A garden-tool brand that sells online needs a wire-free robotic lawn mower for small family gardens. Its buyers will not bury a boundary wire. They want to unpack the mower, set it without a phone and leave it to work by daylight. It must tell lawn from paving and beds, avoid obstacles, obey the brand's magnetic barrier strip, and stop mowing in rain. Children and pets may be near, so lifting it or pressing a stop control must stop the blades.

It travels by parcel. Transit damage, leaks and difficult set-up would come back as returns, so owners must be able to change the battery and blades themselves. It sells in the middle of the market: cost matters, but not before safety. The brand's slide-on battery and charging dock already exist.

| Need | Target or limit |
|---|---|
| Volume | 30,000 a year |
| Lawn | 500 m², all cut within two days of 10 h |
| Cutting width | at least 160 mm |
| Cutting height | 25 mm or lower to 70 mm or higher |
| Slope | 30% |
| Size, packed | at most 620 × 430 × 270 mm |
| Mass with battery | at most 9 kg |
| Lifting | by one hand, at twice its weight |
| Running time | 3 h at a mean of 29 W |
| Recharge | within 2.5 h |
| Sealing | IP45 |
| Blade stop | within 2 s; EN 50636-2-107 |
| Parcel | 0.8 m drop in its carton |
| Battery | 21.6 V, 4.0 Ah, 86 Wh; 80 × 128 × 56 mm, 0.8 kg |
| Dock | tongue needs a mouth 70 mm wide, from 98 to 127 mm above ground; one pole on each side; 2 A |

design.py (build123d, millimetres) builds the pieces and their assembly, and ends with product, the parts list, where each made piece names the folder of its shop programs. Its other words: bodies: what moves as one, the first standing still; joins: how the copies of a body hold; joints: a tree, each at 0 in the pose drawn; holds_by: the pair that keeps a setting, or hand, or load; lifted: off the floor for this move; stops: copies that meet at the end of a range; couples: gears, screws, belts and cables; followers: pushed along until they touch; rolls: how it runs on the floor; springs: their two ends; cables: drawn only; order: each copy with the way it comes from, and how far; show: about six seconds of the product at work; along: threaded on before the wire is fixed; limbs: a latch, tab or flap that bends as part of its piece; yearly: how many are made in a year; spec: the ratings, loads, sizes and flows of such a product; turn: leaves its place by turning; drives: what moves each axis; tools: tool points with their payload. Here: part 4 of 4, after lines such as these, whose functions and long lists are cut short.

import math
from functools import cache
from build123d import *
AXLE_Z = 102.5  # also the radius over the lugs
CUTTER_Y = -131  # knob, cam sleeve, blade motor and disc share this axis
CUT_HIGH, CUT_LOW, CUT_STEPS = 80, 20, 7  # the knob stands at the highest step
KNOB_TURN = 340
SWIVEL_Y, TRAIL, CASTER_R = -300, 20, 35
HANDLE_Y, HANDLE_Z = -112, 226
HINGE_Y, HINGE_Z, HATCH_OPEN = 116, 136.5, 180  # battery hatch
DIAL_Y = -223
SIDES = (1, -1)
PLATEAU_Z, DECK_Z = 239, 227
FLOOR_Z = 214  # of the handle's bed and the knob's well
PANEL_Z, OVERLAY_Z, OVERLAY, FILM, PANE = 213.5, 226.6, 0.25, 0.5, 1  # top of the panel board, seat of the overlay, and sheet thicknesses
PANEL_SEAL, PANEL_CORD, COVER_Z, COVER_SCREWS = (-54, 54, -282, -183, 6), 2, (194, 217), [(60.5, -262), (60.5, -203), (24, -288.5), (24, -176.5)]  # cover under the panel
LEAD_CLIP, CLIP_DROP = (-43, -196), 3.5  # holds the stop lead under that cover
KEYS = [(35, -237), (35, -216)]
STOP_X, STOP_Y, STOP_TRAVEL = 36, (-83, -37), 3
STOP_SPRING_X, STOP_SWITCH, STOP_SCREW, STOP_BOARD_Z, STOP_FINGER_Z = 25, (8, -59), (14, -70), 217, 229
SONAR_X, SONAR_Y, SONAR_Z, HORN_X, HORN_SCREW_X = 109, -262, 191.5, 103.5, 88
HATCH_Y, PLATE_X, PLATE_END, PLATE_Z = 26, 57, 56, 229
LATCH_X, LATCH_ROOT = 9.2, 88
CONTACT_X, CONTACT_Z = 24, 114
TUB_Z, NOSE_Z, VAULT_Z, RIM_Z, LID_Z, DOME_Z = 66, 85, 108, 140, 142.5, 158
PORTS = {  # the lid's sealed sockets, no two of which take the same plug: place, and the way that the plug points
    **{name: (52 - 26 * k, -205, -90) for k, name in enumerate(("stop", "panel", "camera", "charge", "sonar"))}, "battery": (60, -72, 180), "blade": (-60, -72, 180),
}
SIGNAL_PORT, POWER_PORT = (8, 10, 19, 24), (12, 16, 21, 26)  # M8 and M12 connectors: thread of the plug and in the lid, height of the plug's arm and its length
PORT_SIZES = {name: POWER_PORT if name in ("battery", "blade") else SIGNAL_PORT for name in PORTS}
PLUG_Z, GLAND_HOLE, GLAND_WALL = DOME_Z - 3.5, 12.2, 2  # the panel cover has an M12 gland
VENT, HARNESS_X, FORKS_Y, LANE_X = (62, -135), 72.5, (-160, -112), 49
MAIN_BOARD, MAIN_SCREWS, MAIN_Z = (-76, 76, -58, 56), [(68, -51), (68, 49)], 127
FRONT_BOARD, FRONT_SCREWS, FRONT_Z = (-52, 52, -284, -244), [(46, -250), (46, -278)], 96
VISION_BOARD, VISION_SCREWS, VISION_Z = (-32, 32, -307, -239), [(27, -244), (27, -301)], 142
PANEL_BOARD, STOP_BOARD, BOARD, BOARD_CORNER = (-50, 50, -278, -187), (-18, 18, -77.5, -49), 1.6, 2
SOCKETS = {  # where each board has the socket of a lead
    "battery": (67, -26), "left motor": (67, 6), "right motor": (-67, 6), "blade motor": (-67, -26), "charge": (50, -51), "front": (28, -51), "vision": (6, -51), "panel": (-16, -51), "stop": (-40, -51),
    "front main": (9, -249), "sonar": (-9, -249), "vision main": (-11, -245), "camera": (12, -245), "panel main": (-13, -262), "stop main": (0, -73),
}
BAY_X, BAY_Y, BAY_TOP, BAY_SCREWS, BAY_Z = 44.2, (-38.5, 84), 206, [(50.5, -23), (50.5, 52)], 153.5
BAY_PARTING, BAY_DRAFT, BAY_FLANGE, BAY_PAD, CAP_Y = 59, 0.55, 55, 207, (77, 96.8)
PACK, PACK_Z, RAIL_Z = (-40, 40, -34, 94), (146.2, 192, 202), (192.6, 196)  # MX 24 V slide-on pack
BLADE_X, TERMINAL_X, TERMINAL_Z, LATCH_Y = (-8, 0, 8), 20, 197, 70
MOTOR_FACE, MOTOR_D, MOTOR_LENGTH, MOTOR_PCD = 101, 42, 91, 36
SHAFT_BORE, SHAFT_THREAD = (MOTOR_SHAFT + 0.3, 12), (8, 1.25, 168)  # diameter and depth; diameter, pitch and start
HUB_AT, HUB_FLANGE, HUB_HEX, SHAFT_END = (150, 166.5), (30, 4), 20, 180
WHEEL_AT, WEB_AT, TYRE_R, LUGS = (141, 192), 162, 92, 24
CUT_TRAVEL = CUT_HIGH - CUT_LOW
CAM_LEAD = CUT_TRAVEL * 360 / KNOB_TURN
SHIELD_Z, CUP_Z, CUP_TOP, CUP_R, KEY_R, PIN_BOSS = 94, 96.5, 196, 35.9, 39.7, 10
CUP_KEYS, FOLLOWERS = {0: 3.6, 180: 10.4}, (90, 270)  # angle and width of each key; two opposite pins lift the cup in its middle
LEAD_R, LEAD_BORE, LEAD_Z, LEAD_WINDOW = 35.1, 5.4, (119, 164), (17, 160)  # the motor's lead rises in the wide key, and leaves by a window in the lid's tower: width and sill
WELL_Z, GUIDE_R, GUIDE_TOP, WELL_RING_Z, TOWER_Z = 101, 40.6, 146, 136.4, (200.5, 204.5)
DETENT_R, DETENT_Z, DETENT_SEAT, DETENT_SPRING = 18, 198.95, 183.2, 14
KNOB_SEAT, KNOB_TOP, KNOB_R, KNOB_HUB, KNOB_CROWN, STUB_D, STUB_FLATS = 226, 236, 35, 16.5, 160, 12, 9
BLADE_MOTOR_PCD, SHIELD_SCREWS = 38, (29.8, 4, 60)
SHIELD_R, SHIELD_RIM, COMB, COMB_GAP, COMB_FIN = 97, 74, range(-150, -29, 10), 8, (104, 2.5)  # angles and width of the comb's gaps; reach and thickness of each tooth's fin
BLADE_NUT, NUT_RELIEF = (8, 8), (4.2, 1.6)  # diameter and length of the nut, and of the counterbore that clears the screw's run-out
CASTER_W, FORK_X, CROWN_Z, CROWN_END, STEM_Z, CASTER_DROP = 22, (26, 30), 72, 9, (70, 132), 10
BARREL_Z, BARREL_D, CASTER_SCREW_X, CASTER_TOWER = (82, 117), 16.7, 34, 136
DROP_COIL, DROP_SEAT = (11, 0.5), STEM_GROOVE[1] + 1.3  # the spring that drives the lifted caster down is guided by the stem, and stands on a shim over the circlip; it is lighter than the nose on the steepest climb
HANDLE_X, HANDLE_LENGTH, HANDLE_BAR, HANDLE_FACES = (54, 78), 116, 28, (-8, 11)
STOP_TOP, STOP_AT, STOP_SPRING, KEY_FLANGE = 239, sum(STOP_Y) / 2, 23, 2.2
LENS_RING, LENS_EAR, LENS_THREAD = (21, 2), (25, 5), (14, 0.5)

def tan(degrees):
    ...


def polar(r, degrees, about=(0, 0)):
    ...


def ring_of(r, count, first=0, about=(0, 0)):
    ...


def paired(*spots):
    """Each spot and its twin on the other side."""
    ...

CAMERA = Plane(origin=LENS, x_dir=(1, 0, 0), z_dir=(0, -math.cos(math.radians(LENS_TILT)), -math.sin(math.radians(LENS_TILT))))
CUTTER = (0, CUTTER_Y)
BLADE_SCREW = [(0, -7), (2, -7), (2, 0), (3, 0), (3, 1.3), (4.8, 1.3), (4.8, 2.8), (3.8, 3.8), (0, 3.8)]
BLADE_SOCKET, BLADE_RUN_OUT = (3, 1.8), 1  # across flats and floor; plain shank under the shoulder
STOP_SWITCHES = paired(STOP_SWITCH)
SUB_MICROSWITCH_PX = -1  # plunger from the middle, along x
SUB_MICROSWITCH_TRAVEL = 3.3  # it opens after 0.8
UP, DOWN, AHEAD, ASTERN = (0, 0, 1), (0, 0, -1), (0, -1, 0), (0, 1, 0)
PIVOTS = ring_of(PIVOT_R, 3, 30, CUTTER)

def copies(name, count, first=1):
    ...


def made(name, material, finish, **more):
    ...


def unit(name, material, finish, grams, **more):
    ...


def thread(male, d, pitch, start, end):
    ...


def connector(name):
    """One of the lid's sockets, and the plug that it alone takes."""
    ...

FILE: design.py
def put(names, way=None, travel=30, **more):
    return {"put": [names] if isinstance(names, str) else names, **({"from": list(way), "travel": travel} if way else {}), **more}


def group(name, *steps):
    return {"group": name, "steps": list(steps)}


def hinge(name, on, moves, at, axis, **more):
    return {"name": name, "type": "hinge", "on": on, "moves": moves, "at": list(at), "axis": list(axis), **more}


def slide(name, on, moves, at, axis, span, **more):
    return {**hinge(name, on, moves, at, axis, **more), "type": "slide", "range": list(span)}


def lead(d, *spots, finish="black rubber"):
    """A cable in straight runs between spots of the chassis, bent to three diameters at each; a spot may name another body first."""
    bodies, places = zip(*((spot[0], Vector(spot[1])) if isinstance(spot[0], str) else ("chassis", Vector(spot)) for spot in spots))
    ways = [(b - a).normalized() for a, b in zip(places, places[1:])]
    through = [(bodies[0], places[0], ways[0])]
    for body, at, come, go in zip(bodies[1:], places[1:], ways, ways[1:]):
        run = 3 * d * tan(come.get_angle(go) / 2)
        through += [(body, at - come * run, come), (body, at + go * run, go)]
    through.append((bodies[-1], places[-1], ways[-1]))
    return {"d": d, "finish": finish, "through": [[body, [round(v, 2) for v in at], [round(v, 3) for v in way]] for body, at, way in through]}


def from_plug(name, run):
    """The first run of a lead on top of the lid, out of its angled plug."""
    (x, y, way), (_, _, bend, arm) = PORTS[name], PORT_SIZES[name]
    return [(*polar(arm + along, way, (x, y)), PLUG_Z + bend) for along in (0, run)]


def from_port(name, down_to):
    """The first run of a lead in the tub, from the solder ends of a socket in the lid."""
    return [(*PORTS[name][:2], z) for z in (DOME_Z - 15, down_to)]


def plugged(name, face, bend):
    """The last run of a lead, from the height of its bend into its socket on a board's face."""
    return [(*SOCKETS[name], bend), (*SOCKETS[name], face + math.copysign(1, bend - face))]


def harness(name, x, z):
    """Along the lane at x beside the well, and over the main board's edge into a socket."""
    end = SOCKETS[name][0]
    return [(x, FORKS_Y[0] - 14, z), (x, FORKS_Y[1] + 26, z), (end, -69, z), (end, -67, 149), *plugged(name, MAIN_TOP, 149)]


def power_tail(port, name):
    """From a power socket of the lid, in a fold beside the well, to the main board."""
    x, y, _ = PORTS[port]
    back = math.copysign(73, x)
    return lead(4, *from_port(port, 121), (x, y - 85, 121), (back, y - 85, 149), (back, y + 14, 149), *plugged(name, MAIN_TOP, 150))


def motor_lead(side, name, thick, beside):
    """A flat lead from a wheel motor, up between main board and wall, and over into its half of the socket."""
    (x, y), lane, top = SOCKETS[name], 31 - beside / 2, 148 - beside / 2
    tail = side * (18 + beside)
    return lead(thick, (tail, 20, AXLE_Z), (tail, lane, AXLE_Z), (side * 79, lane, AXLE_Z), (side * 79, lane, 133), (x + side, lane - 2, 137), (x, lane - 8, top), (x, y + beside, top), (x, y + beside, MAIN_TOP + 1))


def drive_steps(k, out):
    """Builds a wheel drive on the bench and screws it into the tub."""
    back, first = [-v for v in out], 4 * k - 3
    rings = lambda n: [f"Bearing inner ring-{n}", f"Bearing outer ring-{n}"]
    return [
        group(f"motor {k}", put([f"Gear motor-{k}", f"Gear motor output-{k}"]), put(f"Drive pin-{k}", ASTERN, 20)),
        # the shaft's collar stands on the anvil for both bearings; sleeves press the first by its inner ring, then into the housing by its outer ring, and the second by both rings at once
        group(f"spindle {k}", put(f"Wheel shaft-{k}"), put(rings(2 * k - 1), out, 70)),
        group(f"drive {k}", put(f"Drive housing-{k}"), put(f"@spindle {k}", back, 100), put(rings(2 * k), out, 60), put(f"Wheel circlip-{k}", out, 50), put(f"Shaft seal-{k}", out, 50),
              put(copies("Screw ring", 4, first), back), put(f"@motor {k}", back, 40), put(copies("Gear motor screw", 4, first), out, 55), put(f"Drive ring-{k}", back, 100)),
        put(f"@drive {k}", out, 110), put(copies("Drive screw", 4, first), out, 60),
    ]


def wheel_steps(k, out):
    return [put(f"{name}-{k}", out, 60) for name in ("Wheel hub", "Wheel", "Wheel washer", "Wheel nut", "Wheel cover")]


GREY, DARK, BLACK, ORANGE = "#5c5d60 plastic", "#414245 plastic", "#1b1b1d plastic", "#f47d1c plastic"
LEFT, RIGHT = (1, 0, 0), (-1, 0, 0)
GEAR_MOTOR = "brushless planetary gear motor 42 mm, 24 V 18 W, 120:1, 30 rpm, 2.5 N m, Hall sensors, cross-drilled shaft"
BLADE_MOTOR = "brushless motor 48 mm, 24 V 55 W, 3300 rpm, 0.16 N m, sealed bearings, Hall sensors"
BATTERY = "lithium-ion slide-on battery pack MX 24 V 4.0 Ah (6S2P, 21.6 V 86 Wh) with protection circuit, thermistor and sprung latch"
ENCODER = "sealed rotary encoder 11 mm, IP67, 20 detents, 20 pulses, shaft 15, push switch"
KEY_SWITCH = "tactile switch 6 x 6 x 13, through-hole, 1.6 N"
MICROSWITCH = "sealed subminiature microswitch 12.8 x 6.5 x 5.8, IP67, long stroke 3.3 mm, 2 A 30 V, PCB"
BEARING = "sealed ball bearing 6901-2RS, 12 x 24 x 6"
GLAND = "nylon cable gland M12 x 1.5 with its locknut and sealing ring, for 3.5 to 7 mm, IP68"
CODINGS = {
    "stop": "8 pins A-coded, 30 V 1.5 A", "panel": "6 pins A-coded, 30 V 1.5 A", "camera": "5 pins B-coded, 30 V 3 A", "charge": "4 pins A-coded, 30 V 4 A", "sonar": "3 pins A-coded, 60 V 4 A",
    "battery": "4 pins T-coded, 63 V 12 A", "blade": "hybrid with 3 pins for 63 V 8 A and 5 for signals",
}
SOCKET_COPIES, PLUG_COPIES = ({name: f"{name.title()} {part}-1" for name in PORTS} for part in ("socket", "plug"))
MAIN_TOP, FRONT_TOP, VISION_FACE = MAIN_Z + BOARD, FRONT_Z + BOARD, VISION_Z - BOARD
SCREWS = {  # the machine screws, the set screws and the blade screws carry a thread-locking patch
    "TAPPING 2.9x8": ["Contact screw"],
    "TAPPING 2.9x9.5": ["Housing screw", "Horn screw", "Panel screw", "Cover screw", "Stop board screw", "Main board screw", "Front board screw", "Vision board screw", "Terminal screw"],
    "TAPPING 3.5x12": ["Lid screw", "Hood screw", "Tongue screw", "Bay screw", "Drive screw", "Caster screw", "Shield screw", "Knob screw"],
    "TAPPING 3.5x16": ["Bezel screw"], "TAPPING 4.2x13": ["Post screw", "Deck screw"],
    "ISO7045 M3x8": ["Gear motor screw", "Blade motor screw", "Disc screw"], "ISO4026 M4x6": ["Set screw"],
}

product = {
    "name": "Wire-free camera-guided robot lawn mower",
    "yearly": 30000,
    "pieces": {
        **made("Shell", "PP", GREY), **made("Hood", "ASA", ORANGE), **made("Deck", "ASA", ORANGE), **made("Hatch", "ASA", DARK), **made("Bezel", "ASA", GREY),
        **made("Camera housing", "ASA", BLACK), **made("Charging socket", "PC-ABS V0", BLACK), **made("Sensor horn", "ASA", BLACK),
        **made("Charging contact", "phosphor bronze", "nickel", flexible=True),
        **made("Lens ring", "aluminium 5052-H32", "aluminium", threads=[thread(False, *LENS_THREAD, (0, 0, 0), (0, 0, LENS_RING[1]))]),
        **made("Handle", "PA6-GF30", DARK), **made("Handle pin", "stainless steel 304", "stainless steel"), **made("Knob", "ASA", DARK), **made("Knob cap", "TPE", DARK), **made("Dial", "ASA", ORANGE), **made("Dial inlay", "PC", DARK),
        **made("Stop key", "ASA", "#d8392b plastic"), **made("Stop spring", "stainless steel 304", "stainless steel"), **made("Overlay", "PC", "#303133 plastic"), **made("Display window", "PC", "clear"),
        **made("Rain holder", "ASA", BLACK), **made("Rain electrode", "stainless steel 304", "stainless steel"), **made("Panel cover", "ASA", BLACK), **made("Panel gasket", "silicone", "white rubber"),
        **made("Tub", "PP-GF30", BLACK), **made("Lid", "PP-GF30", BLACK), **made("Gasket", "silicone", "white rubber"),

        **made("Battery bay", "PC-ABS V0", BLACK), **made("Battery cap", "rubber EPDM", "black rubber"), **made("Latch film", "PC", BLACK), **made("Terminal gasket", "foam", "black rubber"),
        **made("Wheel", "PP", BLACK), **made("Wheel cover", "ASA", "#c6c8cb plastic"), **made("Wheel hub", "sintered stainless steel", "stainless steel"), **made("Drive housing", "PBT-GF30", BLACK),
        **made("Wheel shaft", "stainless steel 303", "stainless steel", threads=[thread(True, *SHAFT_THREAD[:2], (0, 0, SHAFT_THREAD[2]), (0, 0, SHAFT_END))]),
        **made("Motor cup", "PP-GF30", BLACK), **made("Cam sleeve", "acetal (POM)", "white plastic"), **{name: row for steel in ("Detent spring", "Follower pin", "Drop spring") for name, row in made(steel, "stainless steel 304", "stainless steel").items()},
        **made("Shield", "PP", BLACK), **made("Disc", "PA6-GF30", BLACK), **made("Disc hub", "aluminium 6061-T6", "aluminium"), **made("Blade", "stainless steel 420", "stainless steel"),
        **made("Blade screw", "bolt steel 23MnB4", "zinc steel", threads=[thread(True, 4, 0.7, (0, 0, BLADE_SCREW[0][1]), (0, 0, -BLADE_RUN_OUT))]),
        **made("Blade nut", "brass C260", "brass", threads=[thread(False, 4, 0.7, (0, 0, -NUT_RELIEF[1]), (0, 0, -BLADE_NUT[1]))]),
        **made("Caster housing", "PBT-GF30", BLACK), **made("Caster fork", "PA6-GF30", BLACK), **made("Caster half", "PP", BLACK), **made("Caster stem", "stainless steel 304", "stainless steel"),
        **{name: row for board in ("Main", "Front", "Vision", "Panel", "Stop") for name, row in made(f"{board} board", "FR4", "green").items()},
        **{name: {"bought": size} for size, names in SCREWS.items() for name in names},
        "Gear motor": unit(GEAR_MOTOR, "steel", "zinc steel", 640, threads=[thread(False, 3, 0.5, (*at, MOTOR_FACE), (*at, MOTOR_FACE - 7)) for at in ring_of(MOTOR_PCD / 2, 4)]),
        "Gear motor output": unit(GEAR_MOTOR, "steel", "steel", 11),
        "Blade motor": unit(BLADE_MOTOR, "steel", "aluminium", 480, threads=[thread(False, 3, 0.5, (*at, CUP_Z + 3), (*at, CUP_Z + 10)) for at in ring_of(BLADE_MOTOR_PCD / 2, 4, 45)]),
        "Blade motor shaft": unit(BLADE_MOTOR, "steel", "steel", 14),
        "Battery": unit(BATTERY, "PC-ABS", BLACK, 795), "Battery latch": unit(BATTERY, "PC-ABS", "#9a9c9f plastic", 5),
        "Terminal block": unit("battery terminal block, 3 plated blades, 24 V 15 A, with moulded-in lead", "PA6", BLACK, 12),
        "Camera": unit("sealed wide-angle HDR camera module, IP67, 3.3 V 0.4 W, M14 barrel, with moulded-in lead", "aluminium", BLACK, 12, threads=[thread(True, *LENS_THREAD, (0, 0, -2), (0, 0, 2.6))]),
        "Lens window": unit("domed lens window 10 mm", "glass", "clear", 0.4),
        "Transducer": unit("waterproof ultrasonic transducer 16 mm, 40 kHz", "aluminium", "aluminium", 5),
        "Display": unit("LCD module 44 x 24, I2C, 3.3 V 0.1 W, with backlight", "glass", "#e9ebec plastic", 12),
        "Encoder body": unit(ENCODER, "zinc steel", "zinc steel", 4.5), "Encoder shaft": unit(ENCODER, "aluminium", "aluminium", 1.05),
        "Key switch": unit(KEY_SWITCH, "pa6", BLACK, 0.25), "Key button": unit(KEY_SWITCH, "pom", "grey plastic", 0.13),
        "Stop switch": unit(MICROSWITCH, "pbt", BLACK, 0.45), "Stop plunger": unit(MICROSWITCH, "pbt", "red plastic", 0.01), "Stop terminals": unit(MICROSWITCH, "brass", "silver-plated", 0.066),
        "Vision processor": unit("vision processor chip with memory, QFN 12 x 12, 1.5 W", "epoxy", BLACK, 0.5), "Heat sink": unit("aluminium heat sink 25 x 25 x 10 with thermal adhesive", "aluminium", "aluminium", 8),
        "Blade driver": unit("three-phase motor driver chip MCT8316Z, QFN 5 x 7, 35 V, 8 A peak", "epoxy", BLACK, 0.1), "Driver heat sink": unit("aluminium heat sink 14 x 14 x 8 with thermal adhesive", "aluminium", "aluminium", 2.4),
        "Stop potting": unit("two-part polyurethane potting resin", "epoxy", BLACK, 7), "Lead clip": unit("self-adhesive cable clip 13 x 13 for a 3.5 mm lead", "pa6", BLACK, 0.4),
        "Bearing inner ring": unit(BEARING, "bearing steel", "steel", 3.5), "Bearing outer ring": unit(BEARING, "bearing steel", "steel", 7.5),
        "Shaft seal": unit("rotary shaft seal 12 x 24 x 7, type A, nbr", "rubber", "black rubber", 4.5),
        "Drive ring": {"bought": "ORING 47x2"}, "Well ring": {"bought": "ORING 84x2"}, "Screw ring": {"bought": "ORING 3.5x1"}, "Encoder ring": {"bought": "ORING 7x1.5"}, "Camera ring": {"bought": "ORING 14x1"},
        "Wheel circlip": unit("shaft circlip DIN 471 12 x 1, groove 11.5 x 1.1, stainless", "stainless spring steel 301", "stainless steel", 0.5, flexible=True),
        "Sleeve circlip": {"bought": "DIN6799 10"}, "Axle clip": {"bought": "DIN6799 5"}, "Drive pin": unit("heavy coiled spring pin ISO 8748 3 x 16, 7.6 kN in double shear", "spring steel", "steel", 0.6),
        "Stem circlip": unit("shaft circlip DIN 471 8 x 0.8, groove 7.6 x 0.9, stainless", "stainless spring steel 301", "stainless steel", 0.2, flexible=True),
        "Wheel washer": unit("large or penny washer ISO7093 M8, 24 x 2, zinc steel", "steel", "zinc steel", 6.2), "Wheel nut": {"bought": "ISO7040 M8"},
        "Sleeve washer": {"bought": "ISO7089 M12"}, "Detent ball": {"bought": "BALL 5"}, "Lift magnet": {"bought": "MAGNET 6x3"},
        "Hatch pin": unit("grooved pin ISO 8745 3 x 18, stainless; its grooves bite in the press fit", "stainless steel 303", "stainless steel", 1),
        "Caster axle": unit("headed clevis pin 6 x 62 with a groove for an E-clip, stainless", "stainless steel 303", "stainless steel", 15),
        "Axle bush": unit("flanged plain bush 6 x 8 x 6, flange 12, plastic", "filled pa6 with solid lubricant", "dark grey plastic", 0.3),
        "Stem shim": unit("shim washer DIN 988 8 x 14 x 0.5, stainless", "stainless steel 304", "stainless steel", 0.4),
        "Wave washer": unit("light wave spring washer 6.4 x 12 x 0.2, free height 1.3, 40 N at 0.5", "stainless spring steel 301", "stainless steel", 0.13, flexible=True),
        "Caster bush": unit("flanged plain bush 8 x 10 x 10, flange 15, plastic", "filled pa6 with solid lubricant", "dark grey plastic", 0.55),
        **{piece: row for name in PORTS for piece, row in connector(name).items()},
        "Lid socket nut": unit("thin panel nut M10 x 0.75", "brass, nickel plated", "nickel", 1, threads=[thread(False, 10, 0.75, (0, 0, 0), (0, 0, 2.5))]),
        "Power socket nut": unit("thin panel nut M16 x 1.5", "brass, nickel plated", "nickel", 2.4, threads=[thread(False, 16, 1.5, (0, 0, 0), (0, 0, 2.5))]),
        "Gland": unit(GLAND, "pa6", "light grey plastic", 3.9, threads=[thread(True, 12, 1.5, (0, 0, 0), (0, 0, -7))]), "Gland nut": unit(GLAND, "pa6", "light grey plastic", 1, threads=[thread(False, 12, 1.5, (0, 0, 0), (0, 0, 5))]),
        "Pin receptacle": unit("solder-in pin receptacle for a 2.5 mm pin, with contact spring", "brass, gold plated", "gold", 0.3),
        "Vent plug": unit("snap-in vent plug for a 6 mm hole, with ePTFE membrane", "TPE", "white rubber", 0.3),
    },
    "bodies": {
        "chassis": ["Tub-1"],
        **{f"{side} wheel": [*(f"{name}-{k}" for name in ("Gear motor output", "Drive pin", "Wheel shaft", "Wheel circlip", "Wheel hub", "Wheel", "Wheel washer", "Wheel nut", "Wheel cover")), *copies("Bearing inner ring", 2, 2 * k - 1)] for k, side in ((1, "left"), (2, "right"))},
        "cup": ["Motor cup-1", *copies("Follower pin", 2), "Blade motor-1", "Shield-1", *copies("Blade motor screw", 4), *copies("Shield screw", 4)],
        "disc": ["Blade motor shaft-1", "Disc hub-1", "Set screw-1", "Disc-1", *copies("Disc screw", 3), *copies("Blade nut", 3), *copies("Blade screw", 3)],
        **{f"blade {k}": [f"Blade-{k}"] for k in (1, 2, 3)},
        "knob": ["Cam sleeve-1", "Sleeve circlip-1", "Knob-1", "Knob screw-1", "Knob cap-1", "Detent spring-1"], "detent": ["Detent ball-1"],
        "caster": ["Caster fork-1", "Caster stem-1", "Stem circlip-1", "Stem shim-1", "Lift magnet-1", "Caster axle-1", "Axle clip-1"], "caster wheel": [*copies("Caster half", 2), *copies("Axle bush", 2)],
        "handle": ["Handle-1", *copies("Handle pin", 2)], "hatch": ["Hatch-1"], "dial": ["Encoder shaft-1", "Dial-1", "Dial inlay-1"],
        "stop key": ["Stop key-1"], **{f"plunger {k}": [f"Stop plunger-{k}"] for k in (1, 2)}, "battery": ["Battery-1"], "pack latch": ["Battery latch-1"], "battery cap": ["Battery cap-1"],
        **{f"key {k}": [f"Key button-{k}"] for k in (1, 2, 3, 4)},
    },
    "joins": [
        *([f"Bearing outer ring-{n}", f"Drive housing-{(n + 1) // 2}", "press"] for n in (1, 2, 3, 4)),
        *([f"Bearing inner ring-{n}", f"Wheel shaft-{(n + 1) // 2}", "press"] for n in (1, 2, 3, 4)),
        *(row for k in (1, 2) for row in (
            [f"Shaft seal-{k}", f"Drive housing-{k}", "press"], [f"Wheel cover-{k}", f"Wheel-{k}", "snap"], [f"Caster bush-{k}", "Caster housing-1", "press"], ["Handle-1", f"Handle pin-{k}", "overmould"],
            [f"Hatch pin-{k}", "Shell-1", "press"], [f"Transducer-{k}", f"Sensor horn-{k}", "glue"], ["Rain holder-1", f"Rain electrode-{k}", "overmould"], [f"Stop terminals-{k}", "Stop board-1", "solder"],
            [f"Drive pin-{k}", f"Gear motor output-{k}", "press"], [f"Follower pin-{k}", "Motor cup-1", "press"], [f"Axle bush-{k}", f"Caster half-{k}", "press"])),
        *([name, "Disc-1", "press"] for name in copies("Blade nut", 3)),
        *([name, "Panel board-1", "solder"] for name in ("Display-1", "Encoder body-1", *copies("Key switch", 4), *copies("Pin receptacle", 2))),
        ["Vision processor-1", "Vision board-1", "solder"], ["Heat sink-1", "Vision processor-1", "glue"], ["Lens window-1", "Camera-1", "glue"], ["Vent plug-1", "Lid-1", "snap"],
        ["Overlay-1", "Hood-1", "glue"], ["Display window-1", "Hood-1", "glue"], ["Rain holder-1", "Overlay-1", "glue"], ["Dial inlay-1", "Dial-1", "glue"], ["Dial-1", "Encoder shaft-1", "press"],
        ["Knob cap-1", "Knob-1", "press"], ["Latch film-1", "Battery bay-1", "glue"], ["Stop potting-1", "Deck-1", "glue"], ["Lead clip-1", "Panel cover-1", "glue"],
        ["Blade driver-1", "Main board-1", "solder"], ["Driver heat sink-1", "Blade driver-1", "glue"],
        ["Caster fork-1", "Caster stem-1", "overmould"], ["Lift magnet-1", "Caster stem-1", "glue"], ["Caster half-1", "Caster half-2", "weld"],  # the halves are welded by ultrasound
    ],
    "joints": [
        *(hinge(f"{name} wheel", "chassis", f"{name} wheel", (side * WEB_AT, 0, AXLE_Z), LEFT) for name, side in (("left", 1), ("right", -1))),
        hinge("height knob", "chassis", "knob", (*CUTTER, KNOB_SEAT), UP, range=[0, KNOB_TURN], holds_by=["Detent ball-1", "Lid-1"]),
        slide("cutting height", "chassis", "cup", (*CUTTER, GUIDE_TOP), UP, (-CUT_TRAVEL, 0)),
        slide("detent", "knob", "detent", (0, CUTTER_Y - DETENT_R, DETENT_Z), UP, (-1.2, 0.05)),
        hinge("cutting disc", "cup", "disc", (*CUTTER, CUT_HIGH), UP),
        *(hinge(f"blade {k}", "disc", f"blade {k}", (*at, CUT_HIGH), UP, slack=True) for k, at in enumerate(PIVOTS, 1)),
        {**hinge("caster", "chassis", "caster", (0, SWIVEL_Y, NOSE_Z), UP), "type": "turn-slide", "range": {"slide": [-CASTER_DROP, 0], "turn": [-180, 180]}, "lifted": True, "holds_by": "load"},  # it swivels without end
        hinge("caster roll", "caster", "caster wheel", (0, SWIVEL_Y + TRAIL, CASTER_R), LEFT),
        hinge("handle", "chassis", "handle", (0, HANDLE_Y, HANDLE_Z), RIGHT, range=[0, 90], holds_by=["Wave washer-1", "Handle-1"]),
        {**hinge("menu dial", "chassis", "dial", (0, DIAL_Y, DECK_Z), UP), "type": "turn-slide", "range": {"slide": [-0.5, 0], "turn": [-180, 180]}},  # it turns without end
        *(slide(f"key {k}", "chassis", f"key {k}", (*at, OVERLAY_Z), DOWN, (0, 0.25)) for k, at in enumerate(paired(*KEYS), 1)),
        slide("stop key", "chassis", "stop key", (0, STOP_AT, DECK_Z), DOWN, (0, STOP_TRAVEL)),
        *(slide(f"stop switch {k}", "chassis", f"plunger {k}", (x, y + SUB_MICROSWITCH_PX, DECK_Z - 1), DOWN, (0, SUB_MICROSWITCH_TRAVEL)) for k, (x, y) in enumerate(STOP_SWITCHES, 1)),
        hinge("hatch", "chassis", "hatch", (0, HINGE_Y, HINGE_Z), RIGHT, range=[0, HATCH_OPEN], after={"hatch catch": 7}, holds_by="hand"),
        slide("battery cap", "chassis", "battery cap", (0, CAP_Y[1], BAY_Z), ASTERN, (0, 170), comes_out=True, after={"hatch catch": 7, "hatch": HATCH_OPEN}, holds_by=["Battery cap-1", "Battery bay-1"]),
        slide("pack latch", "battery", "pack latch", (0, LATCH_Y, PACK_Z[2]), DOWN, (0, 3.2)),
        slide("battery", "chassis", "battery", (0, 30, PACK_Z[0]), ASTERN, (0, 130), comes_out=True, after={"hatch catch": 7, "hatch": HATCH_OPEN, "battery cap": 170, "pack latch": 3.2}),
    ],
    "limbs": [{"name": "hatch catch", "of": "Hatch-1", "box": [[-LATCH_X, PLATE_END - 4, 210], [LATCH_X, LATCH_ROOT, 225]], "at": [0, LATCH_ROOT, 216], "axis": list(LEFT), "range": [0, 7]}],
    "stops": [
        *({"joint": "height knob", "at": at, "between": ["Cam sleeve-1", "Lid-1"]} for at in (0, KNOB_TURN)),
        *({"joint": "handle", "at": at, "between": ["Handle-1", "Deck-1"]} for at in (0, 90)),
        {"joint": "stop key", "at": 0, "between": ["Stop key-1", "Hood-1"]}, {"joint": "stop key", "at": STOP_TRAVEL, "between": ["Stop key-1", "Deck-1"]},
        {"joint": "caster.slide", "at": 0, "between": ["Caster fork-1", "Caster bush-1"]}, {"joint": "caster.slide", "at": -CASTER_DROP, "between": ["Stem circlip-1", "Caster bush-2"]},
    ],
    "couples": [{"follows": "cutting height", "drive": "height knob", "ratio": -CAM_LEAD / 360, "between": ["Follower pin-1", "Cam sleeve-1"], "starts": len(FOLLOWERS)}],
    "followers": [
        {"joint": "detent", "between": ["Detent ball-1", "Lid-1"], "toward": 1},
        *({"joint": f"stop switch {k}", "between": [f"Stop plunger-{k}", "Stop key-1"], "toward": -1} for k in (1, 2)),
    ],
    "springs": [
        *({"copy": f"Stop spring-{k}", "from": ["chassis", [*at, FLOOR_Z]], "to": ["stop key", [*at, FLOOR_Z + STOP_SPRING]]} for k, at in enumerate(paired((STOP_SPRING_X, STOP_AT)), 1)),
        {"copy": "Detent spring-1", "from": ["knob", [0, CUTTER_Y - DETENT_R, DETENT_SEAT]], "to": ["detent", [0, CUTTER_Y - DETENT_R, DETENT_SEAT + DETENT_SPRING]]},
        {"copy": "Drop spring-1", "from": ["caster", [0, SWIVEL_Y, DROP_SEAT]], "to": ["chassis", [0, SWIVEL_Y, CASTER_TOWER]]},
    ],
    "rolls": {"along": list(AHEAD), "wheels": [["left wheel", "Wheel-1"], ["right wheel", "Wheel-2"], ["caster roll", "Caster half-1"]]},
    "drives": [  # speeds at the pack's 21.6 V; peaks at the drivers' current limits
        *({"joint": f"{side} wheel", "by": [f"Gear motor-{k}", f"Gear motor output-{k}"], "rated": 2.5, "peak": 4, "speed": 162, "brake": False} for k, side in ((1, "left"), (2, "right"))),
        {"joint": "cutting disc", "by": ["Blade motor-1", "Blade motor shaft-1"], "rated": 0.16, "peak": 0.24, "speed": 17800, "brake": False},
    ],
    "tools": [{"on": "Disc-1", "at": [*CUTTER, CUT_HIGH], "payload_kg": 0}],
    # Rails: PACK 21.6 V (25.2 V full), 10 A fuse, from the battery; the dock charges it at 2 A through the nose contacts, a 3 A fuse and a diode.
    #   LIVE, 0.3 A, from the pack or the dock behind the main switch: the power key or the dock turns it on, and the controller holds it and lets it go.
    #   MOTOR = PACK behind the stop transistors, 7 A at the peak. 5 V, 1.2 A, from LIVE by the step-down converter. 3.3 V, 0.3 A, from a regulator on each of the main, front, vision and panel boards.
    # Wheel motors (1.5 A peak): a 2.5 A driver each on the main board, 3 A plugs, three phases and five Hall cores in two flat leads. The controller reads their currents, and takes a rise for a collision.
    # Blade motor (2.7 A rated, 4 A peak): an 8 A driver on the main board, 8 A and 10 A plugs, 3 x 0.5 and 5 x 0.14 mm2.
    # Stop key: two normally closed channels by the stop lead. One opens the MOTOR rail, as the controller can, leaving a trickle for the drivers' logic; the other makes the drivers short the windings,
    #   which brakes disc and wheels. The controller reads both and asks for a restart at the panel.
    # Camera and two lift sensors: vision board, by the vision lead. Either lift sensor, or a broken wire to it, brakes the disc without the controller, which compares the two.
    # Transducers and the strip's magnetometers: front board, by the front lead. Display, dial, keys, rain electrodes and radio: panel board, by the panel lead. Inertial sensor and buzzer: on the main board.
    # Every lead that leaves the tub has a sealed plug of its own coding on the lid. The body's leads let it be held 240 above its place, and those in the tub let the lid be held 150 above its place.
    "cables": [
        lead(5, (0, -52, TERMINAL_Z), (0, -68, TERMINAL_Z), *from_plug("battery", 8)[::-1], finish="red rubber"),
        *(motor_lead(side, name, *flat) for side, name in ((1, "left motor"), (-1, "right motor")) for flat in ((1.6, -4), (1.2, 4))),
        # up inside the cup and out of the tower; the loop beside the lid pays out the cup's travel
        lead(5, *(("cup", (-r, CUTTER_Y, z)) for r, z in ((24, 103), (LEAD_R, 114), (LEAD_R, LEAD_Z[1] - 14))), (-LEAD_R, CUTTER_Y, 182), (-80, CUTTER_Y - 2, 178), (-126, CUTTER_Y - 12, 174), *from_plug("blade", 32)[::-1]),
        # under the hood, each in a slack loop
        lead(3.5, *from_plug("charge", 14), (-54, -272, 163), (-40, -308, 163), (40, -310, 164), (44, -246, 163), (8, -244, 163), (8, -286, 168), (28, -314, 171), (24, -316, 152), (14, -336, 148), (0, -336, 128)),
        *(lead(1.5, (0, -336, 128), (side * 12, -329, CONTACT_Z + 5), (side * CONTACT_X, -331, CONTACT_Z + 5), finish=colour) for side, colour in ((1, "red rubber"), (-1, "black rubber"))),
        lead(3.5, *from_plug("sonar", 50), (-36, -345, 200), (-24, -368, 212), (30, -362, 214), (46, -310, 200), (0, -298, 202)),
        *(lead(2.5, (0, -298, 202), (side * 63, -292, SONAR_Z + 5), (side * 63, -234, SONAR_Z), (side * SONAR_X, -234, SONAR_Z), (side * SONAR_X, SONAR_Y + 12, SONAR_Z)) for side in SIDES),
        lead(3.5, *from_plug("camera", 14), (50, -252, 188), (50, -300, 192), (-50, -300, 194), (-46, -320, 216), (-28, -352, 222), *(tuple(CAMERA.from_local_coords((0, 0, -back))) for back in (38, 17))),
        lead(3.5, *from_plug("panel", 40), (38, -302, 179), (-40, -304, 180), (-38, -250, 182), (12, -252, 182), (12, -282, 178), (-13, -290, 164), *plugged("panel main", PANEL_Z - BOARD, 162)),
        lead(3.5, *plugged("stop main", STOP_BOARD_Z, 200)[::-1], (-54, -78, 199), (-54, -150, 198), *((LEAD_CLIP[0], y, COVER_Z[0] - CLIP_DROP) for y in (-180, -240)), (-50, -322, 186), (52, -320, 183), *from_plug("stop", 14)[::-1]),
        # in the tub; only the front board's lead is held, by the forks
        power_tail("battery", "battery"), power_tail("blade", "blade motor"),
        lead(2.5, *from_port("sonar", 115), (-40, -228, 115), (56, -228, 115), (52, -272, 112), (-9, -272, 112), *plugged("sonar", FRONT_TOP, 114)),
        lead(2.5, *from_port("camera", 124), *plugged("camera", VISION_FACE, 124)),
        lead(2.5, *from_port("stop", 130), (0, -184, 130), *harness("stop", -LANE_X, 124)),
        lead(2.5, *from_port("panel", 126), (0, -189, 118), *harness("panel", -LANE_X, 118)),
        lead(2.5, *from_port("charge", 122), (0, -194, 124), *harness("charge", LANE_X, 124)),
        lead(2.5, *plugged("vision main", VISION_FACE, 119)[::-1], *harness("vision", LANE_X, 118)),
        lead(2.5, *plugged("front main", FRONT_TOP, 120)[::-1], *harness("front", HARNESS_X, 114)),
    ],
    "order": [
        put("Tub-1"),
        *drive_steps(1, LEFT), *drive_steps(2, RIGHT),
        group("caster wheel", put("Caster half-1"), put("Caster half-2", RIGHT), put("Axle bush-1", LEFT), put("Axle bush-2", RIGHT)),
        group("barrel", put("Caster housing-1"), put("Caster bush-1", DOWN), put("Caster bush-2", UP)),
        group("caster", put("Caster stem-1"), put("Caster fork-1", UP, 70), put("@barrel", UP, 70), put("Stem circlip-1", UP), put("Lift magnet-1", UP),
              put("@caster wheel", DOWN, 60), put("Caster axle-1", LEFT, 70), put("Axle clip-1", AHEAD, 12), put("Stem shim-1", UP), put("Drop spring-1", UP)),
        put("@caster", DOWN, 70), put(copies("Caster screw", 2), DOWN, 90),
        group("main", put("Main board-1"), put("Blade driver-1", UP), put("Driver heat sink-1", UP)),
        put("Front board-1", UP, 60), put(copies("Front board screw", 4), UP, 60), put("@main", UP), put(copies("Main board screw", 4), UP),
        put("Gasket-1", UP), put("Well ring-1", UP),
        group("vision", put("Vision board-1"), put("Vision processor-1", DOWN), put("Heat sink-1", DOWN)),
        group("lid", put("Lid-1"), put(list(SOCKET_COPIES.values()), UP), put([*copies("Lid socket nut", 5), *copies("Power socket nut", 2)], DOWN), put("Vent plug-1", UP),
              put("@vision", DOWN), put(copies("Vision board screw", 4), DOWN)),
        put("@lid", UP, 40), put(copies("Lid screw", 12), UP, 60),  # its leads are plugged into the boards on the way down
        group("cutter", put("Motor cup-1"), put(["Blade motor-1", "Blade motor shaft-1"], UP, 120), put(copies("Blade motor screw", 4), DOWN), put("Disc hub-1", DOWN), put("Set screw-1", LEFT, 45),
              put("Cam sleeve-1", UP, 90), put("Follower pin-1", ASTERN, 20), put("Follower pin-2", AHEAD, 20), put("Detent spring-1", UP, 50), put("Detent ball-1", UP, 40), put("Shield-1", DOWN), put(copies("Shield screw", 4), DOWN)),
        put("@cutter", DOWN, 170), put("Sleeve washer-1", UP), put("Sleeve circlip-1", RIGHT, 20), put(PLUG_COPIES["blade"], UP),  # the plug goes up the well and through the window first
        group("bay", put("Battery bay-1"), put("Latch film-1", UP), put("Terminal gasket-1", AHEAD), put("Terminal block-1", AHEAD), put(copies("Terminal screw", 2), AHEAD)),
        group("battery", put(["Battery-1", "Battery latch-1"]), put("@bay", AHEAD, 150, aside={"Battery latch-1": [0, 0, -3.2]})),
        put("@battery", UP), put(copies("Bay screw", 4), UP, 70), put(PLUG_COPIES["battery"], UP), put("Battery cap-1", ASTERN, 40),
        group("panel", put("Panel board-1"), *(put([f"Key switch-{k}", f"Key button-{k}"], UP) for k in (1, 2, 3, 4)), put(["Encoder body-1", "Encoder shaft-1"], UP), put("Display-1", UP),
              put(copies("Pin receptacle", 2), UP), put("Encoder ring-1", UP)),
        group("cover", put("Panel cover-1"), put("Gland-1", DOWN), put("Gland nut-1", UP), put("Panel gasket-1", UP), put("Lead clip-1", DOWN)),  # its lead is threaded here, then housed
        group("rain sensor", put("Rain holder-1"), put(copies("Rain electrode", 2), UP)),
        group("hood", put("Hood-1"), put(copies("Sensor horn", 2), AHEAD, 130), put(copies("Horn screw", 2), ASTERN, 20), put(copies("Transducer", 2), ASTERN, 14),
              put("@panel", DOWN, 80), put(copies("Panel screw", 4), DOWN, 70), put("@cover", DOWN, 80), put(copies("Cover screw", 8), DOWN, 70),
              put("Display window-1", UP), put("Overlay-1", UP), put("@rain sensor", UP), put("Dial-1", UP), put("Dial inlay-1", UP)),
        group("handle", put("Handle-1"), put("Handle pin-1", RIGHT, 30), put("Handle pin-2", LEFT, 30), put("Wave washer-1", RIGHT, 25), put("Wave washer-2", LEFT, 25)),
        group("stop", put("Stop board-1"), *(put([f"Stop {part}-{k}" for part in ("switch", "plunger", "terminals")], UP) for k in (1, 2))),
        group("top", put("Deck-1"), put("@stop", UP), put(copies("Stop board screw", 2), UP), put("Stop potting-1", in_place="poured"),
              put(copies("Stop spring", 2), UP), put("Stop key-1", UP), put("@handle", UP), put("@hood", path=[[0, 0, 32], [0, -170, 0]]), put(copies("Tongue screw", 4), DOWN)),
        group("socket", put("Charging socket-1"), put(copies("Charging contact", 2), ASTERN, 50), put(copies("Contact screw", 2), ASTERN)),
        group("camera", put("Camera-1"), put("Camera ring-1", CAMERA.z_dir)),
        group("bezel", put("Bezel-1"), put("@camera", -CAMERA.z_dir), put("Lens window-1", CAMERA.z_dir), put("Lens ring-1", CAMERA.z_dir), put("Camera housing-1", ASTERN), put(copies("Housing screw", 2), ASTERN)),
        group("body", put("Shell-1"), put("@socket", AHEAD, 80), put("@bezel", AHEAD, 60), put(copies("Bezel screw", 4), ASTERN),
              put("Hatch-1", UP, 90), put("Hatch pin-1", LEFT, 70), put("Hatch pin-2", RIGHT, 70),
              put("@top", UP, 90), put(copies("Hood screw", 4), DOWN, 190), put(copies("Deck screw", 4), DOWN, 190)),
        put([PLUG_COPIES[name] for name in PORTS if PORT_SIZES[name] == SIGNAL_PORT], UP),  # done up while the body is held above the lid
        put("@body", UP, 200), put(copies("Post screw", 4), DOWN, 150),
        put("Knob-1", UP), put("Knob screw-1", UP), put("Knob cap-1", UP),
        *wheel_steps(1, LEFT), *wheel_steps(2, RIGHT),
        group("disc", put("Disc-1"), put(copies("Blade nut", 3), UP), put(copies("Blade", 3), DOWN), put(copies("Blade screw", 3), DOWN)),
        put("@disc", DOWN, 60), put(copies("Disc screw", 3), DOWN, 60),
    ],
    "show": [
        {"move": {"handle": 90}, "seconds": 0.8},
        {"move": {"height knob": 227, "menu dial.turn": 120}, "seconds": 1},
        {"move": {"roll": 450, "cutting disc": 2160}, "seconds": 2.2, "steady": True},
        {"move": {"left wheel": 120, "right wheel": -120, "caster.turn": 90, "cutting disc": 3240}, "seconds": 1, "steady": True},
        {"move": {"caster.turn": 0, "roll": 650, "cutting disc": 4320}, "seconds": 1, "steady": True},
        {"move": {"stop key": STOP_TRAVEL}, "seconds": 0.3},
    ],
    "spec": {
        "size": [378, 550, None], "grams": 7500,
        "volts": 21.6, "watts": 29, "ip": 45, "run_hours": 3,
        "loads": [
            {"joint": "left wheel", "newton_metres": 4}, {"joint": "right wheel", "newton_metres": 4}, {"on": "Handle-1", "newtons": 180, "way": list(UP), "at": [0, HANDLE_Y, HANDLE_Z + HANDLE_LENGTH - HANDLE_BAR]},
            {"on": "Shield-1", "newtons": 78, "way": list(ASTERN), "at": [*polar(COMB_FIN[0], -90 + COMB.step / 2, CUTTER), SHIELD_RIM + 1]},  # both wheels at their peak push one tooth against a root
        ],
    },
}
